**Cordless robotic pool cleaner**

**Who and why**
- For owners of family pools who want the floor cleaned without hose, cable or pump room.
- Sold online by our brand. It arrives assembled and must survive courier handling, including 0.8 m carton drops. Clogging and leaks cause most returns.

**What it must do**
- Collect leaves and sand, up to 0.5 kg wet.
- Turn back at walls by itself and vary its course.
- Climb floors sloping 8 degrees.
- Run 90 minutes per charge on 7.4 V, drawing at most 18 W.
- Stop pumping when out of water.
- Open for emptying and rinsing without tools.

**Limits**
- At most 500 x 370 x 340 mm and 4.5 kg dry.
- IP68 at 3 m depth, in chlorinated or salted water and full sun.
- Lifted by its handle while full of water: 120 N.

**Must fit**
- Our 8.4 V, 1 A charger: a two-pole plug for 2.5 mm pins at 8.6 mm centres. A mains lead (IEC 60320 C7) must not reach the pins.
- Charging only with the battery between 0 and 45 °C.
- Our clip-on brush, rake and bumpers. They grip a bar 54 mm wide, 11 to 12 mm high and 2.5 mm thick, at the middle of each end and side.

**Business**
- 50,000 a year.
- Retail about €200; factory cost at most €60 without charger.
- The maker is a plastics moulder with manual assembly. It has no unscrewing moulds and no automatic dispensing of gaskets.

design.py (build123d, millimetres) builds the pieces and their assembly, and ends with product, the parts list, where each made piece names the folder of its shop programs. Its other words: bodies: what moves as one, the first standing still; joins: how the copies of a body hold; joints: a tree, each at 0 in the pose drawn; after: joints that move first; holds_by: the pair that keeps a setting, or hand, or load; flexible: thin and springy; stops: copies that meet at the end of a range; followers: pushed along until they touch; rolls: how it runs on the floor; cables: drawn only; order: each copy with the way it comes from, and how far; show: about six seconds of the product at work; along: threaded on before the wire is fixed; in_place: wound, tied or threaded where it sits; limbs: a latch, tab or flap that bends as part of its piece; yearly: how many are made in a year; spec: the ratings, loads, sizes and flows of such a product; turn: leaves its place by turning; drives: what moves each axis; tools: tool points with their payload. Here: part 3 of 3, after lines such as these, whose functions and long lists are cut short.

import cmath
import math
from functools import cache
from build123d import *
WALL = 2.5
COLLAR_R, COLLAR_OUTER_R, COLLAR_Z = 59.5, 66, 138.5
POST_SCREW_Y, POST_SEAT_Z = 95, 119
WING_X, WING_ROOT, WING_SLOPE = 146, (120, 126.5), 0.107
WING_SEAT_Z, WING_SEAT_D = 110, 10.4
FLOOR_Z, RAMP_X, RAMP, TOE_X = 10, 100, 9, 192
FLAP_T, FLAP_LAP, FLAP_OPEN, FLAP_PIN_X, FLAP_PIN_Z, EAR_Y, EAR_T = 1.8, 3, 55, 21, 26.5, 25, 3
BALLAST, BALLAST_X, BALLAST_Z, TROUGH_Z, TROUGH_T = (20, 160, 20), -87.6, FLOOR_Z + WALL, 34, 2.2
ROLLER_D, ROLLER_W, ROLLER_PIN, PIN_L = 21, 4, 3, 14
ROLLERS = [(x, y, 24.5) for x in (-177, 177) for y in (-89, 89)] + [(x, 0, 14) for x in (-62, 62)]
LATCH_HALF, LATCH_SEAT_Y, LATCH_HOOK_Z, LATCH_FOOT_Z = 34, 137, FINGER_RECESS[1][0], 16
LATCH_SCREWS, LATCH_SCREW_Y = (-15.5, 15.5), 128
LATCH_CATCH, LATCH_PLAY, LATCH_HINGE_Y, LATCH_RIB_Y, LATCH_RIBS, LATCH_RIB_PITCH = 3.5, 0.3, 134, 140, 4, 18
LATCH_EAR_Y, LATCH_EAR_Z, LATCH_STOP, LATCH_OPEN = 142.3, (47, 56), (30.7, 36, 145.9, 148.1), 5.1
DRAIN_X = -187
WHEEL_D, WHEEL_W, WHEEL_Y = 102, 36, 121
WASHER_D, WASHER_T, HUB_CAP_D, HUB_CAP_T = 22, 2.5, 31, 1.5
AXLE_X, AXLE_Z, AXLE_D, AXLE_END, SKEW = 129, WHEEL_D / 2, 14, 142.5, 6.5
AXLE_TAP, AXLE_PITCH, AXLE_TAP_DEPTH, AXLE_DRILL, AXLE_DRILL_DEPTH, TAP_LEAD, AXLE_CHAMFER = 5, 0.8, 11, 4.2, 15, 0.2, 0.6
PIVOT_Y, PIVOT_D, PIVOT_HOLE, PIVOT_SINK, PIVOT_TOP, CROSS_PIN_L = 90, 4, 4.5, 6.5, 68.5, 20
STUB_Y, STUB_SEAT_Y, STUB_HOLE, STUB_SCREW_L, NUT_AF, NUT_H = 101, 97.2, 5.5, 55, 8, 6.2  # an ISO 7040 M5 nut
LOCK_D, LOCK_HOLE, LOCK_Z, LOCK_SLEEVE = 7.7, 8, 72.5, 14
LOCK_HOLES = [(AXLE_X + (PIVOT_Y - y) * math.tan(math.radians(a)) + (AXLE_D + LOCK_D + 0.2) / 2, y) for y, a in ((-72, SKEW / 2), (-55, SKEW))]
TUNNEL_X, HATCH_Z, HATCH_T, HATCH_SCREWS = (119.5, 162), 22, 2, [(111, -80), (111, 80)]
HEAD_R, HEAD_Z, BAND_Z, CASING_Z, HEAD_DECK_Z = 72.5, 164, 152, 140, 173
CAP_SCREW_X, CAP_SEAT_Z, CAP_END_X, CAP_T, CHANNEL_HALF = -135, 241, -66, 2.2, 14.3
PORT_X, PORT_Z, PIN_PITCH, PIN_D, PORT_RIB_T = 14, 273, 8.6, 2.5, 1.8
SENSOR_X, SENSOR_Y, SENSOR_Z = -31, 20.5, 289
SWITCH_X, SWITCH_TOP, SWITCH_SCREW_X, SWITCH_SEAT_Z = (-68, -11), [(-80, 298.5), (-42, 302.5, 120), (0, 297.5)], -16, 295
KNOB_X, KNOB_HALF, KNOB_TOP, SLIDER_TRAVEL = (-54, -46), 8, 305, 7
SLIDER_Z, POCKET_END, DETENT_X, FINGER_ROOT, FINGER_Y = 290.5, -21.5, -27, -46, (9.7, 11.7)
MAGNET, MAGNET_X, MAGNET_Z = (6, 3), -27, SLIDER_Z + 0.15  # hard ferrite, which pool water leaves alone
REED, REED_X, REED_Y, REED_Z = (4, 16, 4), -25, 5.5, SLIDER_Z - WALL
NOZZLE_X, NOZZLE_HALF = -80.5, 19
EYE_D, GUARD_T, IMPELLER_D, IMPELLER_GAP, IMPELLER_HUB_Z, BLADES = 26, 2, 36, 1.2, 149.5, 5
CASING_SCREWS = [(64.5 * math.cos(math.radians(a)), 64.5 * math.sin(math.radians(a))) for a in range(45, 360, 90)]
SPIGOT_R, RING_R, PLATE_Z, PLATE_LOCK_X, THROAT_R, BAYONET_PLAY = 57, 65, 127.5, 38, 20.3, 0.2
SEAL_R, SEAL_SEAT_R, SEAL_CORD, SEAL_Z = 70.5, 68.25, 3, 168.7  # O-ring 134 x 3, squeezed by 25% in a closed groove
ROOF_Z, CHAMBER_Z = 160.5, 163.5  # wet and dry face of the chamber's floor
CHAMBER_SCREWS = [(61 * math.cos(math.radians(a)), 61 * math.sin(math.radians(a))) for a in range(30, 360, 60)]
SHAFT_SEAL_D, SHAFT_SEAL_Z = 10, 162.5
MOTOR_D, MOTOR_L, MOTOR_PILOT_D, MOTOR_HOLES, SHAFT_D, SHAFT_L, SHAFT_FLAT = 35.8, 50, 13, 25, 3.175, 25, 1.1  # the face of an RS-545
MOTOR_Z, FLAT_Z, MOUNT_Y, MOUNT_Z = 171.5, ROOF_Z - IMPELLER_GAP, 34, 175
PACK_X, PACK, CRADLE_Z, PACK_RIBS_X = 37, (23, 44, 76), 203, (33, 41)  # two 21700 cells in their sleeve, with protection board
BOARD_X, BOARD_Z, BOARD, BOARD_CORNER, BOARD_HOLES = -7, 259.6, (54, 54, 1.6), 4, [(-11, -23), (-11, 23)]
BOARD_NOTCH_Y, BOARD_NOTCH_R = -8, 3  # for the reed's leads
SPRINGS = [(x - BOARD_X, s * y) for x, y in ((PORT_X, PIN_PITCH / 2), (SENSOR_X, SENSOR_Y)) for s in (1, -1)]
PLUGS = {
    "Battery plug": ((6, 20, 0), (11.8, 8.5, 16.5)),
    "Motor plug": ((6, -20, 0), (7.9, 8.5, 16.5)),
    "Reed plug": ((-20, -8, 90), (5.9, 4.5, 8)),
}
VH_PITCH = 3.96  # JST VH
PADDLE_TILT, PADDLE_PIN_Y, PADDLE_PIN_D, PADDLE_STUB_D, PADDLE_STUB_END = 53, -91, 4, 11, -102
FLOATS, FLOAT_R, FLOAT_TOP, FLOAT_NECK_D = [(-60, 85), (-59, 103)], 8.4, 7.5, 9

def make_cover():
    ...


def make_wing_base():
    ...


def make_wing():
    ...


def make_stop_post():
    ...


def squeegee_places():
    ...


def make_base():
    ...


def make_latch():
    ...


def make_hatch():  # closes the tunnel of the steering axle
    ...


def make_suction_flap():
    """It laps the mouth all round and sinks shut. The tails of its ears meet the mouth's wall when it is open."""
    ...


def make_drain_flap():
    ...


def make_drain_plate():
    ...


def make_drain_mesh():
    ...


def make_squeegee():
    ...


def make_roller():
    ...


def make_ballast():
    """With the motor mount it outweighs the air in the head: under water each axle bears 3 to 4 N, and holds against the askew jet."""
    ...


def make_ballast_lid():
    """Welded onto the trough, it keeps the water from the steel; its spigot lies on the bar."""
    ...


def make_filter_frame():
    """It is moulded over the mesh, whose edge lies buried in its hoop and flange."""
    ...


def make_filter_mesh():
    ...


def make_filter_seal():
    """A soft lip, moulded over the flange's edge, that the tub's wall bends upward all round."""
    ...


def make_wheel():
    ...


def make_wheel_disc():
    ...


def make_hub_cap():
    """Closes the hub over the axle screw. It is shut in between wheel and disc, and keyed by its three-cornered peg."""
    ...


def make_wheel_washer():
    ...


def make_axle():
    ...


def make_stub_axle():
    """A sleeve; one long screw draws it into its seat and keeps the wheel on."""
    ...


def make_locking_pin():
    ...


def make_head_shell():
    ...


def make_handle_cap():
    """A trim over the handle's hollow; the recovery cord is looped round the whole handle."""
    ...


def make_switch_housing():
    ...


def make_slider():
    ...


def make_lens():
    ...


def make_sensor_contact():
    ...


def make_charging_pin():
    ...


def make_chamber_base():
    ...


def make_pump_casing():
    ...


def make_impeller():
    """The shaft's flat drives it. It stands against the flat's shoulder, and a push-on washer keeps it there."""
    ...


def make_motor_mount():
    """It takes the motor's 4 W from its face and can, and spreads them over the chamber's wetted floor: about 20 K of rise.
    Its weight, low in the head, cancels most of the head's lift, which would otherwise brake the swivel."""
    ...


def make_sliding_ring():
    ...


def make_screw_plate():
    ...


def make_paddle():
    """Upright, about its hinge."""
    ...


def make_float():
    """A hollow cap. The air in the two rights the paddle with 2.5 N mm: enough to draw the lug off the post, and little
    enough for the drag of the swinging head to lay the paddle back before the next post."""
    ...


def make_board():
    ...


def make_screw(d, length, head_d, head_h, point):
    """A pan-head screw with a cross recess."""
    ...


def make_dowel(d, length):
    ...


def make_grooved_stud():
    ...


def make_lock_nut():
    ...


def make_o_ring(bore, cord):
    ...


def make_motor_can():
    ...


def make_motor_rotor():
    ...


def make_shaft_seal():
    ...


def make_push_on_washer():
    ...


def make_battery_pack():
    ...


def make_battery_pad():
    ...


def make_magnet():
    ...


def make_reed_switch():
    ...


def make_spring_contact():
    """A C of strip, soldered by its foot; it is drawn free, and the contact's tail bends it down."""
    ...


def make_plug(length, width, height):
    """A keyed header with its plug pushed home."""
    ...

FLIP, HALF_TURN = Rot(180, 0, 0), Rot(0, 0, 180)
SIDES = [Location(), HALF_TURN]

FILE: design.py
STEERED = Pos(AXLE_X, PIVOT_Y, 0) * Rot(0, 0, SKEW) * Pos(-AXLE_X, -PIVOT_Y, 0)
# Front near, front far, rear near, rear far; each with its Z pointing outward
HUBS = [steer * Pos(x, 0, AXLE_Z) * side * Pos(0, -WHEEL_Y, 0) * Rot(90, 0, 0) for steer, x in ((Location(), -AXLE_X), (STEERED, AXLE_X)) for side in SIDES]
WHEELS = [hub * Rot(0, 0, angle) for hub, angle in zip(HUBS, (49, 150, 157, 30))]
WHEEL_NAMES = ["front wheel near", "front wheel far", "rear wheel near", "rear wheel far"]
WASHER_Z = AXLE_END - WHEEL_Y
PADDLE = Pos(0, 0, BAND_Z) * Rot(0, -PADDLE_TILT, 0)
ON_BOARD = Pos(BOARD_X, 0, BOARD_Z) * FLIP


def plug_place(name):
    x, y, turn = PLUGS[name][0]
    return ON_BOARD * Pos(x, y, BOARD[2]) * Rot(0, 0, turn)


if __name__ == "__main__":
    wheel, disc, hub_cap, washer, stub = make_wheel(), make_wheel_disc(), make_hub_cap(), make_wheel_washer(), make_stub_axle()
    latch, post, wing, wing_base, squeegee, roller = make_latch(), make_stop_post(), make_wing(), make_wing_base(), make_squeegee(), make_roller()
    contact, charging_pin, spring, button = make_sensor_contact(), make_charging_pin(), make_spring_contact(), make_float()
    screw, long_screw = (make_screw(2.9, length, 5.5, 2.4, 2.3) for length in (9.5, 13))
    axle_screw, stub_screw = (make_screw(AXLE_TAP, length, 9.5, 3.7, 0.6) for length in (10, STUB_SCREW_L))
    motor_screw, nut = make_screw(3, 6, 5.6, 2.4, 0.36), make_lock_nut()
    roller_pin, screw_seal = make_dowel(ROLLER_PIN, PIN_L), make_o_ring(4, 1.5)
    assembly = Compound(children=[
        Location() * make_base(),  # Base-1
        *[side * latch for side in SIDES],  # Latch
        *[side * Pos(x, LATCH_SCREW_Y, 13.5) * FLIP * screw for side in SIDES for x in LATCH_SCREWS],  # Latch screw
        Location() * make_hatch(),  # Axle hatch-1
        *[Pos(x, y, HATCH_Z - HATCH_T) * FLIP * screw for x, y in HATCH_SCREWS],  # Hatch screw
        Location() * make_suction_flap(),  # Suction flap-1
        *[Pos(FLAP_PIN_X, s * EAR_Y + PIN_L / 2, FLAP_PIN_Z) * Rot(90, 0, 0) * roller_pin for s in (1, -1)],  # Flap pin
        Location() * make_drain_flap(),  # Drain flap-1
        Location() * make_drain_plate(),  # Drain plate-1
        Location() * make_drain_mesh(),  # Drain mesh-1
        *[place * squeegee for place in squeegee_places()],  # Squeegee
        *[Pos(*place) * Rot(90, 0, 0) * roller for place in ROLLERS],  # Roller
        *[Pos(x, y + PIN_L / 2, z) * Rot(90, 0, 0) * roller_pin for x, y, z in ROLLERS],  # Roller pin
        Pos(BALLAST_X, 0, BALLAST_Z) * make_ballast(),  # Ballast-1
        Location() * make_ballast_lid(),  # Ballast lid-1
        *[hub * Pos(0, 0, STUB_Y - WHEEL_Y) * stub for hub in HUBS[:2]],  # Stub axle
        *[hub * Pos(0, 0, STUB_SEAT_Y - WHEEL_Y) * FLIP * Rot(0, 0, 90) * nut for hub in HUBS[:2]],  # Stub nut
        STEERED * Pos(AXLE_X, -AXLE_END, AXLE_Z) * Rot(-90, 0, 0) * make_axle(),  # Axle-1
        Pos(AXLE_X, PIVOT_Y, PIVOT_TOP) * make_grooved_stud(),  # Pivot pin-1
        Pos(*LOCK_HOLES[-1], LOCK_Z) * make_locking_pin(),  # Locking pin-1
        *[place * wheel for place in WHEELS],  # Wheel
        *[place * disc for place in WHEELS],  # Wheel disc
        *[place * hub_cap for place in WHEELS],  # Hub cap
        *[hub * Pos(0, 0, WASHER_Z) * washer for hub in HUBS],  # Wheel washer
        *[hub * Pos(0, 0, WASHER_Z + WASHER_T) * stub_screw for hub in HUBS[:2]],  # Stub screw
        *[hub * Pos(0, 0, WASHER_Z + WASHER_T) * axle_screw for hub in HUBS[2:]],  # Wheel screw
        Location() * make_filter_frame(),  # Filter frame-1
        Location() * make_filter_mesh(),  # Filter mesh-1
        Location() * make_filter_seal(),  # Filter seal-1
        Location() * make_cover(),  # Cover-1
        *[side * wing_base for side in SIDES],  # Wing base
        *[side * wing for side in SIDES],  # Wing
        *[side * Pos(WING_X, 0, WING_SEAT_Z) * FLIP * long_screw for side in SIDES],  # Wing screw
        *[side * post for side in SIDES],  # Stop post
        *[side * Pos(0, POST_SCREW_Y, POST_SEAT_Z - WALL) * FLIP * screw for side in SIDES],  # Post screw
        Location() * make_sliding_ring(),  # Sliding ring-1
        Location() * make_screw_plate(),  # Screw plate-1
        Pos(PLATE_LOCK_X, 0, PLATE_Z - WALL) * FLIP * screw,  # Locking screw-1
        Location() * make_pump_casing(),  # Pump casing-1
        *[Pos(x, y, BAND_Z - WALL) * FLIP * screw for x, y in CASING_SCREWS],  # Casing screw
        Location() * make_impeller(),  # Impeller-1
        Pos(0, 0, IMPELLER_HUB_Z) * make_push_on_washer(),  # Impeller clip-1
        Location() * make_chamber_base(),  # Chamber base-1
        *[Pos(x, y, ROOF_Z - 1) * FLIP * long_screw for x, y in CHAMBER_SCREWS],  # Chamber screw
        *[Pos(x, y, HEAD_Z - 0.6) * screw_seal for x, y in CHAMBER_SCREWS],  # Screw seal
        Pos(0, 0, SEAL_Z) * make_o_ring(SEAL_R + SEAL_SEAT_R - SEAL_CORD, SEAL_CORD),  # Chamber seal-1
        Pos(0, 0, SHAFT_SEAL_Z) * make_shaft_seal(),  # Shaft seal-1
        Location() * make_motor_mount(),  # Motor mount-1
        *[Pos(0, s * MOUNT_Y, MOUNT_Z + WALL) * screw for s in (1, -1)],  # Mount screw
        Pos(0, 0, MOTOR_Z) * make_motor_can(),  # Motor can-1
        Pos(0, 0, MOTOR_Z) * make_motor_rotor(),  # Motor rotor-1
        *[Pos(0, s * MOTOR_HOLES / 2, MOTOR_Z - WALL) * FLIP * motor_screw for s in (1, -1)],  # Motor screw
        Pos(PACK_X, 0, CHAMBER_Z) * make_battery_pack(),  # Battery pack-1
        Pos(PACK_X, 0, CHAMBER_Z + PACK[2]) * make_battery_pad(),  # Battery pad-1
        ON_BOARD * make_board(),  # Control board-1
        *[ON_BOARD * Pos(x, y, BOARD[2]) * screw for x, y in BOARD_HOLES],  # Board screw
        plug_place("Battery plug") * make_plug(*PLUGS["Battery plug"][1]),  # Battery plug-1
        plug_place("Motor plug") * make_plug(*PLUGS["Motor plug"][1]),  # Motor plug-1
        *[ON_BOARD * Pos(x, y, 0) * FLIP * spring for x, y in SPRINGS],  # Spring contact
        plug_place("Reed plug") * make_plug(*PLUGS["Reed plug"][1]),  # Reed plug-1
        Pos(REED_X, REED_Y, REED_Z) * make_reed_switch(),  # Reed switch-1
        Location() * make_head_shell(),  # Head shell-1
        Location() * make_handle_cap(),  # Handle cap-1
        Pos(CAP_SCREW_X, 0, CAP_SEAT_Z - WALL) * FLIP * screw,  # Cap screw-1
        Location() * make_switch_housing(),  # Switch housing-1
        Pos(SWITCH_SCREW_X, 0, SWITCH_SEAT_Z) * screw,  # Switch screw-1
        Location() * make_slider(),  # Slider-1
        Pos(MAGNET_X, 0, MAGNET_Z) * make_magnet(),  # Magnet-1
        Location() * make_lens(),  # Lens-1
        *[Pos(SENSOR_X, s * SENSOR_Y, SENSOR_Z) * contact for s in (1, -1)],  # Water sensor
        *[Pos(PORT_X, s * PIN_PITCH / 2, PORT_Z) * charging_pin for s in (1, -1)],  # Charging pin
        PADDLE * make_paddle(),  # Paddle-1
        Pos(-CROSS_PIN_L / 2, PADDLE_PIN_Y, BAND_Z) * Rot(0, 90, 0) * make_dowel(PADDLE_PIN_D, CROSS_PIN_L),  # Paddle pin-1
        *[PADDLE * Pos(0, y, z) * Rot(0, 90, 0) * button for y, z in FLOATS],  # Float
    ])


WHITE, DARK, BLACK, LIME = "#ecebea plastic", "#2b2f36 plastic", "#1c1d20 plastic", "#c2e20c plastic"
UP, DOWN = [0, 0, 1], [0, 0, -1]


def copies(name, count):
    return [f"{name}-{k + 1}" for k in range(count)]


def made(name, material, finish, **more):
    return {name: {"folder": name.lower().replace(" ", "_"), "material": material, "finish": finish, **more}}


def put(names, way, travel):
    return {"put": [names] if isinstance(names, str) else names, "from": list(way), "travel": travel}


def outward(k):
    return list(HUBS[k].z_axis.direction)


def lead(d, colour, *points):
    """A wire in the head through points, each (x, y, z) with its heading."""
    return {"d": d, "finish": colour, "through": [["head", list(at), list(way)] for at, way in points]}


def plug_mouth(name, offset):
    return tuple((plug_place(name) * Pos(offset, 0, PLUGS[name][1][2])).position)


MOTOR = "brushed DC motor RS-545, 7.4 V 2.5 A 18 W, 2600 rpm"
ON_THE_BOARD = [f"{name}-1" for name in PLUGS] + copies("Spring contact", len(SPRINGS))
TAPPED = [{"male": False, "d": AXLE_TAP, "pitch": AXLE_PITCH, "from": [0, 0, z], "to": [0, 0, z + way * AXLE_TAP_DEPTH]} for z, way in ((0, 1), (2 * AXLE_END, -1))]

product = {
    "name": "Cordless robotic pool cleaner",
    "yearly": 50000,
    "pieces": {
        **made("Base", "ASA", DARK),
        **made("Latch", "ASA", DARK),
        **made("Axle hatch", "ASA", DARK),
        **made("Suction flap", "acetal (POM)", BLACK),
        **made("Drain flap", "TPE", LIME),
        **made("Drain plate", "PP", DARK),
        **made("Drain mesh", "fabric", "white fabric"),
        **made("Squeegee", "TPE", BLACK),
        **made("Roller", "acetal (POM)", LIME),
        **made("Ballast", "mild steel S235", "zinc steel"),
        **made("Ballast lid", "ASA", DARK),
        **made("Stub axle", "stainless steel 316", "stainless steel"),
        **made("Axle", "stainless steel 316", "stainless steel", threads=TAPPED),
        **made("Locking pin", "acetal (POM)", LIME),
        **made("Wheel", "PP", BLACK),
        **made("Wheel disc", "ASA", WHITE),
        **made("Hub cap", "ASA", LIME),
        **made("Wheel washer", "acetal (POM)", WHITE),
        **made("Filter frame", "PP", WHITE),
        **made("Filter mesh", "fabric", "white fabric"),
        **made("Filter seal", "TPE", BLACK),  # its lip, 0.7 thick, is drawn free
        **made("Cover", "ASA", WHITE),
        **made("Wing base", "ASA", WHITE),
        **made("Wing", "ASA", WHITE),
        **made("Stop post", "acetal (POM)", DARK),
        **made("Sliding ring", "acetal (POM)", WHITE),
        **made("Screw plate", "acetal (POM)", WHITE),
        **made("Pump casing", "ASA", LIME),
        **made("Impeller", "PP-GF30", BLACK),
        **made("Chamber base", "ASA", WHITE),
        **made("Motor mount", "zinc", "zinc steel"),
        **made("Battery pad", "foam", "black foam"),
        **made("Control board", "FR4", "green plastic"),
        **made("Head shell", "ASA", WHITE),
        **made("Handle cap", "ASA", WHITE),
        **made("Switch housing", "ASA", DARK),
        **made("Slider", "acetal (POM)", LIME),
        **made("Lens", "PC", "clear"),
        **made("Water sensor", "stainless steel 316", "stainless steel"),
        **made("Charging pin", "stainless steel 316", "stainless steel"),
        **made("Paddle", "PP", "#fbffdc plastic"),
        **made("Float", "PP", LIME),
        # All screws, nuts and pins are A4 stainless. The motor's and wheels' screws come with a locking patch, which their names can't say
        **{f"{name} screw": {"bought": "TAPPING 2.9x9.5", "material": "stainless steel 316", "finish": "stainless steel"} for name in ("Latch", "Hatch", "Post", "Locking", "Casing", "Mount", "Board", "Cap", "Switch")},
        **{name: {"bought": size, "material": "stainless steel 316", "finish": "stainless steel"} for name, size in (
            ("Wing screw", "TAPPING 2.9x13"), ("Chamber screw", "TAPPING 2.9x13"), ("Stub screw", "ISO7045 M5x55"), ("Stub nut", "ISO7040 M5"), ("Wheel screw", "ISO7045 M5x10"),
            ("Motor screw", "ISO7045 M3x6"), ("Roller pin", "ISO2338 3x14"), ("Flap pin", "ISO2338 3x14"))},
        # The ridges of the grooved pin bite into its boss, and the coiled pin springs out in its hole; both drawn smooth
        "Pivot pin": {"bought": "round-head grooved pin ISO 8746 4 x 20", "material": "stainless steel 316", "finish": "stainless steel"},
        "Paddle pin": {"bought": "coiled pin ISO 8751 4 x 20, light duty", "material": "stainless steel 316", "finish": "stainless steel"},
        "Impeller clip": {"bought": "push-on retaining clip for a 3.175 shaft, 9.7 x 1.3", "material": "stainless steel 316", "finish": "stainless steel"},
        "Screw seal": {"bought": "ORING 4x1.5", "material": "rubber EPDM"},
        "Chamber seal": {"bought": "ORING 134x3", "material": "rubber EPDM"},
        "Shaft seal": {"bought": "radial lip seal 3.175 x 10 x 4, NBR", "material": "rubber NBR", "finish": "black rubber", "grams": 0.5},
        "Motor can": {"bought": MOTOR, "material": "steel", "finish": "zinc steel", "grams": 105, "threads": [{"male": False, "d": 3, "pitch": 0.5, "from": [0, s * MOTOR_HOLES / 2, 0], "to": [0, s * MOTOR_HOLES / 2, 5]} for s in (1, -1)]},
        "Motor rotor": {"bought": MOTOR, "material": "stainless steel 316", "finish": "stainless steel", "grams": 60},
        "Battery pack": {"bought": "lithium-ion battery pack 2S 21700, 7.4 V 4000 mAh, with protection circuit and thermistor", "finish": "blue plastic", "grams": 150},
        "Magnet": {"bought": "hard ferrite disc magnet 6 x 3, Y30", "finish": "blackened steel", "grams": 0.4},
        "Reed switch": {"bought": "reed switch, moulded, normally open, 20 to 25 AT, 0.5 A", "finish": "black plastic", "grams": 1},
        "Battery plug": {"bought": "JST VH 3-pole latching connector, 10 A", "finish": "white plastic", "grams": 2},
        "Motor plug": {"bought": "JST VH 2-pole latching connector, 10 A", "finish": "white plastic", "grams": 1.5},
        "Spring contact": {"bought": "SMD spring contact, gold-plated, 3.3 high, 2 A", "material": "phosphor bronze", "finish": "brass", "flexible": True, "grams": 0.03},
        "Reed plug": {"bought": "JST PH 2-pole connector, 2 A", "finish": "white plastic", "grams": 0.3},
    },
    "bodies": {
        "chassis": ["Base-1"],
        "head": [
            "Head shell-1", "Handle cap-1", "Cap screw-1", "Switch housing-1", "Switch screw-1", "Lens-1", *copies("Water sensor", 2), *copies("Charging pin", 2), "Reed switch-1",
            "Control board-1", *copies("Board screw", 2), *ON_THE_BOARD, "Battery pack-1", "Battery pad-1", "Motor can-1", "Motor mount-1", *copies("Motor screw", 2),
            *copies("Mount screw", 2), "Shaft seal-1", "Chamber seal-1", *copies("Screw seal", 6), *copies("Chamber screw", 6), "Chamber base-1", "Pump casing-1", *copies("Casing screw", 4),
            "Screw plate-1", "Locking screw-1", "Paddle pin-1",
        ],
        "rotor": ["Motor rotor-1", "Impeller-1", "Impeller clip-1"],
        "suction flap": ["Suction flap-1"],
        "paddle": ["Paddle-1", *copies("Float", 2)],
        "slider": ["Slider-1", "Magnet-1"],
        "steering axle": ["Axle-1", "Wheel washer-3", "Wheel washer-4", *copies("Wheel screw", 2)],
        **{name: [f"{piece}-{k + 1}" for piece in ("Wheel", "Wheel disc", "Hub cap")] for k, name in enumerate(WHEEL_NAMES)},
        **{f"roller {k + 1}": [f"Roller-{k + 1}"] for k in range(len(ROLLERS))},
    },
    "joins": [
        ["Drain flap-1", "Base-1", "snap"],
        ["Drain mesh-1", "Drain plate-1", "weld"],
        ["Filter frame-1", "Filter mesh-1", "overmould"],
        ["Filter seal-1", "Filter frame-1", "overmould"],
        ["Ballast lid-1", "Base-1", "weld"],
        *[[name, "Base-1", "press"] for name in copies("Squeegee", 4) + ["Pivot pin-1"]],
        *[[name, "Base-1", "snap"] for name in copies("Roller pin", len(ROLLERS)) + copies("Flap pin", 2) + ["Locking pin-1"]],
        *[[f"Wheel disc-{k}", f"Wheel-{k}", "snap"] for k in range(1, 5)],
        *[[name, "Head shell-1", "glue"] for name in copies("Water sensor", 2) + copies("Charging pin", 2)],
        ["Lens-1", "Head shell-1", "glue"],
        ["Reed switch-1", "Head shell-1", "glue"],
        ["Battery pad-1", "Battery pack-1", "glue"],
        *[[name, "Control board-1", "solder"] for name in ON_THE_BOARD],
        ["Shaft seal-1", "Chamber base-1", "press"],
        ["Impeller clip-1", "Motor rotor-1", "clamp"],
        ["Magnet-1", "Slider-1", "press"],
        ["Paddle pin-1", "Pump casing-1", "press"],
        *[[name, "Paddle-1", "weld"] for name in copies("Float", 2)],
    ],
    "joints": [
        {"name": "swivel", "type": "hinge", "on": "chassis", "moves": "head", "at": [0, 0, COLLAR_Z], "axis": UP, "after": {"paddle": PADDLE_TILT}, "holds_by": "load"},
        {"name": "impeller", "type": "hinge", "on": "head", "moves": "rotor", "at": [0, 0, MOTOR_Z], "axis": DOWN},
        {"name": "paddle", "type": "hinge", "on": "head", "moves": "paddle", "at": [0, PADDLE_PIN_Y, BAND_Z], "axis": [0, 1, 0], "range": [0, PADDLE_TILT], "holds_by": "load"},
        {"name": "switch", "type": "slide", "on": "head", "moves": "slider", "at": [-50, 0, SLIDER_Z], "axis": [-1, 0, 0], "range": [0, SLIDER_TRAVEL], "holds_by": ["detent 1", "Head shell-1"]},
        {"name": "suction flap", "type": "hinge", "on": "chassis", "moves": "suction flap", "at": [FLAP_PIN_X, 0, FLAP_PIN_Z], "axis": [0, 1, 0], "range": [0, FLAP_OPEN], "holds_by": "load"},
        # The bump at each wall throws the axle to its other stop.
        {"name": "steering", "type": "hinge", "on": "chassis", "moves": "steering axle", "at": [AXLE_X, PIVOT_Y, AXLE_Z], "axis": UP, "range": [-SKEW, 0], "holds_by": "load"},
        *[{"name": name, "type": "hinge", "on": "steering axle" if k > 1 else "chassis", "moves": name, "at": list(HUBS[k].position), "axis": outward(k | 1)} for k, name in enumerate(WHEEL_NAMES)],
        *[{"name": f"roller {k + 1}", "type": "hinge", "on": "chassis", "moves": f"roller {k + 1}", "at": list(place), "axis": [0, 1, 0]} for k, place in enumerate(ROLLERS)],
    ],
    "stops": [
        {"joint": "paddle", "at": 0, "between": ["Paddle-1", "Paddle pin-1"]},
        {"joint": "paddle", "at": PADDLE_TILT, "between": ["Paddle-1", "Paddle pin-1"]},
        {"joint": "switch", "at": 0, "between": ["Slider-1", "Switch housing-1"]},
        {"joint": "switch", "at": SLIDER_TRAVEL, "between": ["Slider-1", "Switch housing-1"]},
        *[{"joint": "suction flap", "at": angle, "between": ["Suction flap-1", "Base-1"]} for angle in (0, FLAP_OPEN)],
        {"joint": "steering", "at": 0, "between": ["Axle-1", "Locking pin-1"]},
        {"joint": "steering", "at": -SKEW, "between": ["Axle-1", "Base-1"]},
        *[{"joint": f"latch {k}", "at": LATCH_OPEN, "between": [f"latch {k}", "Base-1"]} for k in (1, 2)],
    ],
    "limbs": [
        {"name": "drain flap", "of": "Drain flap-1", "box": [[-195, -70, 25], [-180, 70, 52]], "at": [DRAIN_X - 0.9, 0, 52], "axis": [0, 1, 0], "range": [0, 35]},
        *[{"name": f"latch {k}", "of": f"Latch-{k}", "box": [[-40, LATCH_HINGE_Y, 10], [40, 170, 90]], "at": [0, s * LATCH_HINGE_Y, LATCH_FOOT_Z - WALL / 2], "axis": [-s, 0, 0], "range": [0, LATCH_OPEN]} for k, s in ((1, 1), (2, -1))],
        *[{
            "name": f"detent {k}", "of": "Slider-1", "box": [[FINGER_ROOT + 0.7, min(9 * s, 15 * s), SLIDER_Z - 1], [DETENT_X + 2, max(9 * s, 15 * s), SLIDER_Z + 3]],
            "at": [FINGER_ROOT + 0.7, s * sum(FINGER_Y) / 2, SLIDER_Z + 1], "axis": [0, 0, -s], "range": [0, 7],
        } for k, s in ((1, 1), (2, -1))],
    ],
    "followers": [{"joint": f"detent {k}", "between": [f"detent {k}", "Head shell-1"], "toward": -1} for k in (1, 2)],
    "rolls": {"along": [1, 0, 0], "wheels": [[name, f"Wheel-{k + 1}"] for k, name in enumerate(WHEEL_NAMES)]},
    # The pump is the only drive: its jet pushes the robot and turns the head. The impeller asks 0.036 N m.
    "drives": [{"joint": "impeller", "by": ["Motor can-1", "Motor rotor-1"], "rated": 0.045, "peak": 0.17, "speed": 15600, "brake": False}],
    "tools": [{"on": "Base-1", "at": [0, 0, FLOOR_Z], "payload_kg": 0.5}],  # the mouth, and a load of leaves and sand
    # Rails: BAT 7.4 V from the pack, 2 A running and 9 A at stall, behind a 5 A slow fuse; CHG 8.4 V, 1 A from the pins; 5 V, 10 mA from the board's regulator, fed by the reed switch or by CHG.
    # Motor: low-side MOSFET with flywheel diode, motor plug, 0.75 mm2. Pack and thermistor: battery plug, 0.75 mm2. Water sensors: pulsed inputs, spring contacts.
    # Charging pins: spring contacts; MOSFETs part both from the circuit unless the controller, awake on CHG, finds the pack between 0 and 45 C.
    # Reed switch: reed plug; it feeds the regulator, so the slider cuts the drive. There is no brake, encoder or separate stop button.
    # The leads of pack and motor hang in loops, long enough to be plugged with the chamber open.
    "cables": [
        *[lead(
            1.8, colour, ((31 + 2.2 * k, -16, CHAMBER_Z + PACK[2]), UP), ((23, -19 - 2.2 * k, 246), (-1, -0.6, 0)), ((13, -29 - 2.2 * k, 226), DOWN), ((13, -29 - 2.2 * k, 197), DOWN),
            ((2, -29 - 2.2 * k, 186), (-1, 0, 0)), ((-9, -29 - 2.2 * k, 197), UP), (plug_mouth("Battery plug", k * VH_PITCH), UP),
        ) for k, colour in ((1, "black rubber"), (0, "white rubber"), (-1, "red rubber"))],
        *[lead(
            1.8, colour, ((0, s * 14, MOTOR_Z + MOTOR_L + 6), UP), ((-8, s * 12, 235.5), (-1, 0, 0)), ((s * 2 - 27, s * 8, 220), DOWN), ((s * 2 - 27, 8, 195), DOWN),
            ((s * 2 - 27, 18, 185), (0, 1, 0)), ((s * 2 - 27, 28, 195), UP), (plug_mouth("Motor plug", s * VH_PITCH / 2), UP),
        ) for s, colour in ((-1, "red rubber"), (1, "black rubber"))],
        *[lead(1, "blue rubber", ((REED_X, REED_Y + s * 7, REED_Z - REED[2]), DOWN), ((-33.5, s - BOARD_NOTCH_Y, 259), DOWN), ((-30.5, s + 8, 244), (1, 0, 0)), (plug_mouth("Reed plug", -s), UP)) for s in (1, -1)],
    ],
    "order": [
        {"put": ["Base-1"]},
        put(copies("Squeegee", 4), DOWN, 15),
        *[step for k in range(1, len(ROLLERS) + 1) for step in ({"group": f"roller {k}", "steps": [{"put": [f"Roller-{k}"]}, put(f"Roller pin-{k}", (0, 1, 0), 15)]}, put(f"@roller {k}", DOWN, 30))],
        *[{"put": [f"Latch-{k}"], "path": [[0, 3 * s, 0], [0, 0, -10], [0, 40 * s, 0]]} for k, s in ((1, 1), (2, -1))], put(copies("Latch screw", 4), DOWN, 20),
        {"group": "flap", "steps": [{"put": ["Suction flap-1"]}, put("Flap pin-1", (0, 1, 0), 15), put("Flap pin-2", (0, -1, 0), 15)]}, put("@flap", UP, 100),
        put("Drain flap-1", (-1, 0, 0), 40),
        {"group": "drain filter", "steps": [{"put": ["Drain plate-1"]}, put("Drain mesh-1", (-1, 0, 0), 10)]}, put("@drain filter", UP, 90),
        put(copies("Stub nut", 2), UP, 80), put("Stub axle-1", outward(0), 50), put("Stub axle-2", outward(1), 50),
        put("Ballast-1", UP, 110), put("Ballast lid-1", UP, 100),
        put("Axle-1", outward(2), 300), put("Pivot pin-1", UP, 60), put("Locking pin-1", UP, 70),
        put("Axle hatch-1", DOWN, 25), put(copies("Hatch screw", 2), DOWN, 25),
        *[step for k, screw_name in enumerate(copies("Stub screw", 2) + copies("Wheel screw", 2)) for step in (
            put(f"Wheel-{k + 1}", outward(k), 60), put(f"Wheel washer-{k + 1}", outward(k), 25), put(screw_name, outward(k), 70),
            {"group": f"disc {k + 1}", "steps": [{"put": [f"Wheel disc-{k + 1}"]}, put(f"Hub cap-{k + 1}", outward(k ^ 1), 20)]}, put(f"@disc {k + 1}", outward(k), 25),
        )],
        {"group": "filter", "steps": [{"put": ["Filter mesh-1"]}, put("Filter frame-1", UP, 70), {"put": ["Filter seal-1"], "in_place": "poured"}]}, put("@filter", UP, 70),
        {"group": "top", "steps": [
            {"put": ["Cover-1"]},
            put(copies("Wing base", 2), UP, 40), put(copies("Wing", 2), UP, 40), put(copies("Wing screw", 2), DOWN, 60),
            put(copies("Stop post", 2), UP, 30), put(copies("Post screw", 2), DOWN, 60),
            put("Sliding ring-1", UP, 20),
            {"group": "head", "steps": [
                {"put": ["Head shell-1"]},
                put(copies("Water sensor", 2) + copies("Charging pin", 2) + ["Lens-1"], UP, 40),
                {"group": "slider", "steps": [{"put": ["Slider-1"]}, put("Magnet-1", DOWN, 20)]}, put("@slider", UP, 20),
                put("Handle cap-1", UP, 40), put("Cap screw-1", DOWN, 30), put("Switch housing-1", UP, 25), put("Switch screw-1", UP, 25),
                put("Reed switch-1", DOWN, 130),
                {"group": "board", "steps": [{"put": ["Control board-1"]}, put(copies("Spring contact", len(SPRINGS)), UP, 10), put([f"{name}-1" for name in PLUGS], DOWN, 10)]}, put("@board", DOWN, 110), put(copies("Board screw", 2), DOWN, 110),
                {"group": "chamber", "steps": [
                    {"put": ["Chamber base-1"]},
                    put("Shaft seal-1", UP, 20),
                    {"group": "motor", "steps": [{"put": ["Motor can-1", "Motor rotor-1"]}, put("Motor mount-1", DOWN, 60), put(copies("Motor screw", 2), DOWN, 25)]},
                    put("@motor", UP, 70), put(copies("Mount screw", 2), UP, 60),
                    put("Battery pack-1", UP, 80), put("Battery pad-1", UP, 10),
                    put(copies("Screw seal", 6), UP, 15), put("Chamber seal-1", UP, 85),
                ]},
                put("@chamber", DOWN, 90), put(copies("Chamber screw", 6), DOWN, 25),
                put("Impeller-1", DOWN, 20), put("Impeller clip-1", DOWN, 15), put("Pump casing-1", DOWN, 30), put(copies("Casing screw", 4), DOWN, 30),
                {"group": "paddle", "steps": [{"put": ["Paddle-1"]}, *(put(name, PADDLE.x_axis.direction, 15) for name in copies("Float", 2))]},
                put("@paddle", (0, -1, 0), 45), put("Paddle pin-1", (1, 0, 0), 30),
            ]},
            put("@head", UP, 60),
            {**put("Screw plate-1", DOWN, 80), "turn": {"at": [0, 0, PLATE_Z], "axis": UP, "angle": 90}},
            put("Locking screw-1", DOWN, 70),
        ]},
        put("@top", UP, 80),
    ],
    "show": [
        {"move": {"steering": -SKEW, "impeller": 720, "suction flap": 45}, "seconds": 0.6},
        {"move": {"roll": 260, "impeller": 3600}, "seconds": 1.5},
        {"move": {"paddle": PADDLE_TILT, "impeller": 4680}, "seconds": 0.6},
        {"move": {"swivel": 170, "impeller": 6840}, "seconds": 1.2},
        {"move": {"swivel": 180, "impeller": 7200}, "seconds": 0.2},
        {"move": {"paddle": 0, "steering": 0, "impeller": 8100}, "seconds": 0.5},
        {"move": {"roll": 0, "impeller": 10800}, "seconds": 1.5},
        {"move": {"switch": SLIDER_TRAVEL, "suction flap": 0}, "seconds": 0.3},
    ],
    "spec": {
        "size": [430, 320, 305],
        "grams": 3400,
        "volts": 7.4, "watts": 18, "ip": 68, "run_hours": 1.5,
        "flows": [{"of": "water", "bar": 0.1, "in": [0, 0, FLOOR_Z + 3], "out": [NOZZLE_X + 3, 1.3, BAND_Z], "open": {"suction flap": FLAP_OPEN}, "bore": 14}],
        # 3 m of water on the head; and the robot, lifted by its handle while it is full of water
        "loads": [
            *[{"in": name, "bar": 0.3} for name in ("Head shell-1", "Chamber base-1")],
            {"on": "Head shell-1", "newtons": 120, "way": UP, "at": [-60, 0, 281]},
        ],
    },
}
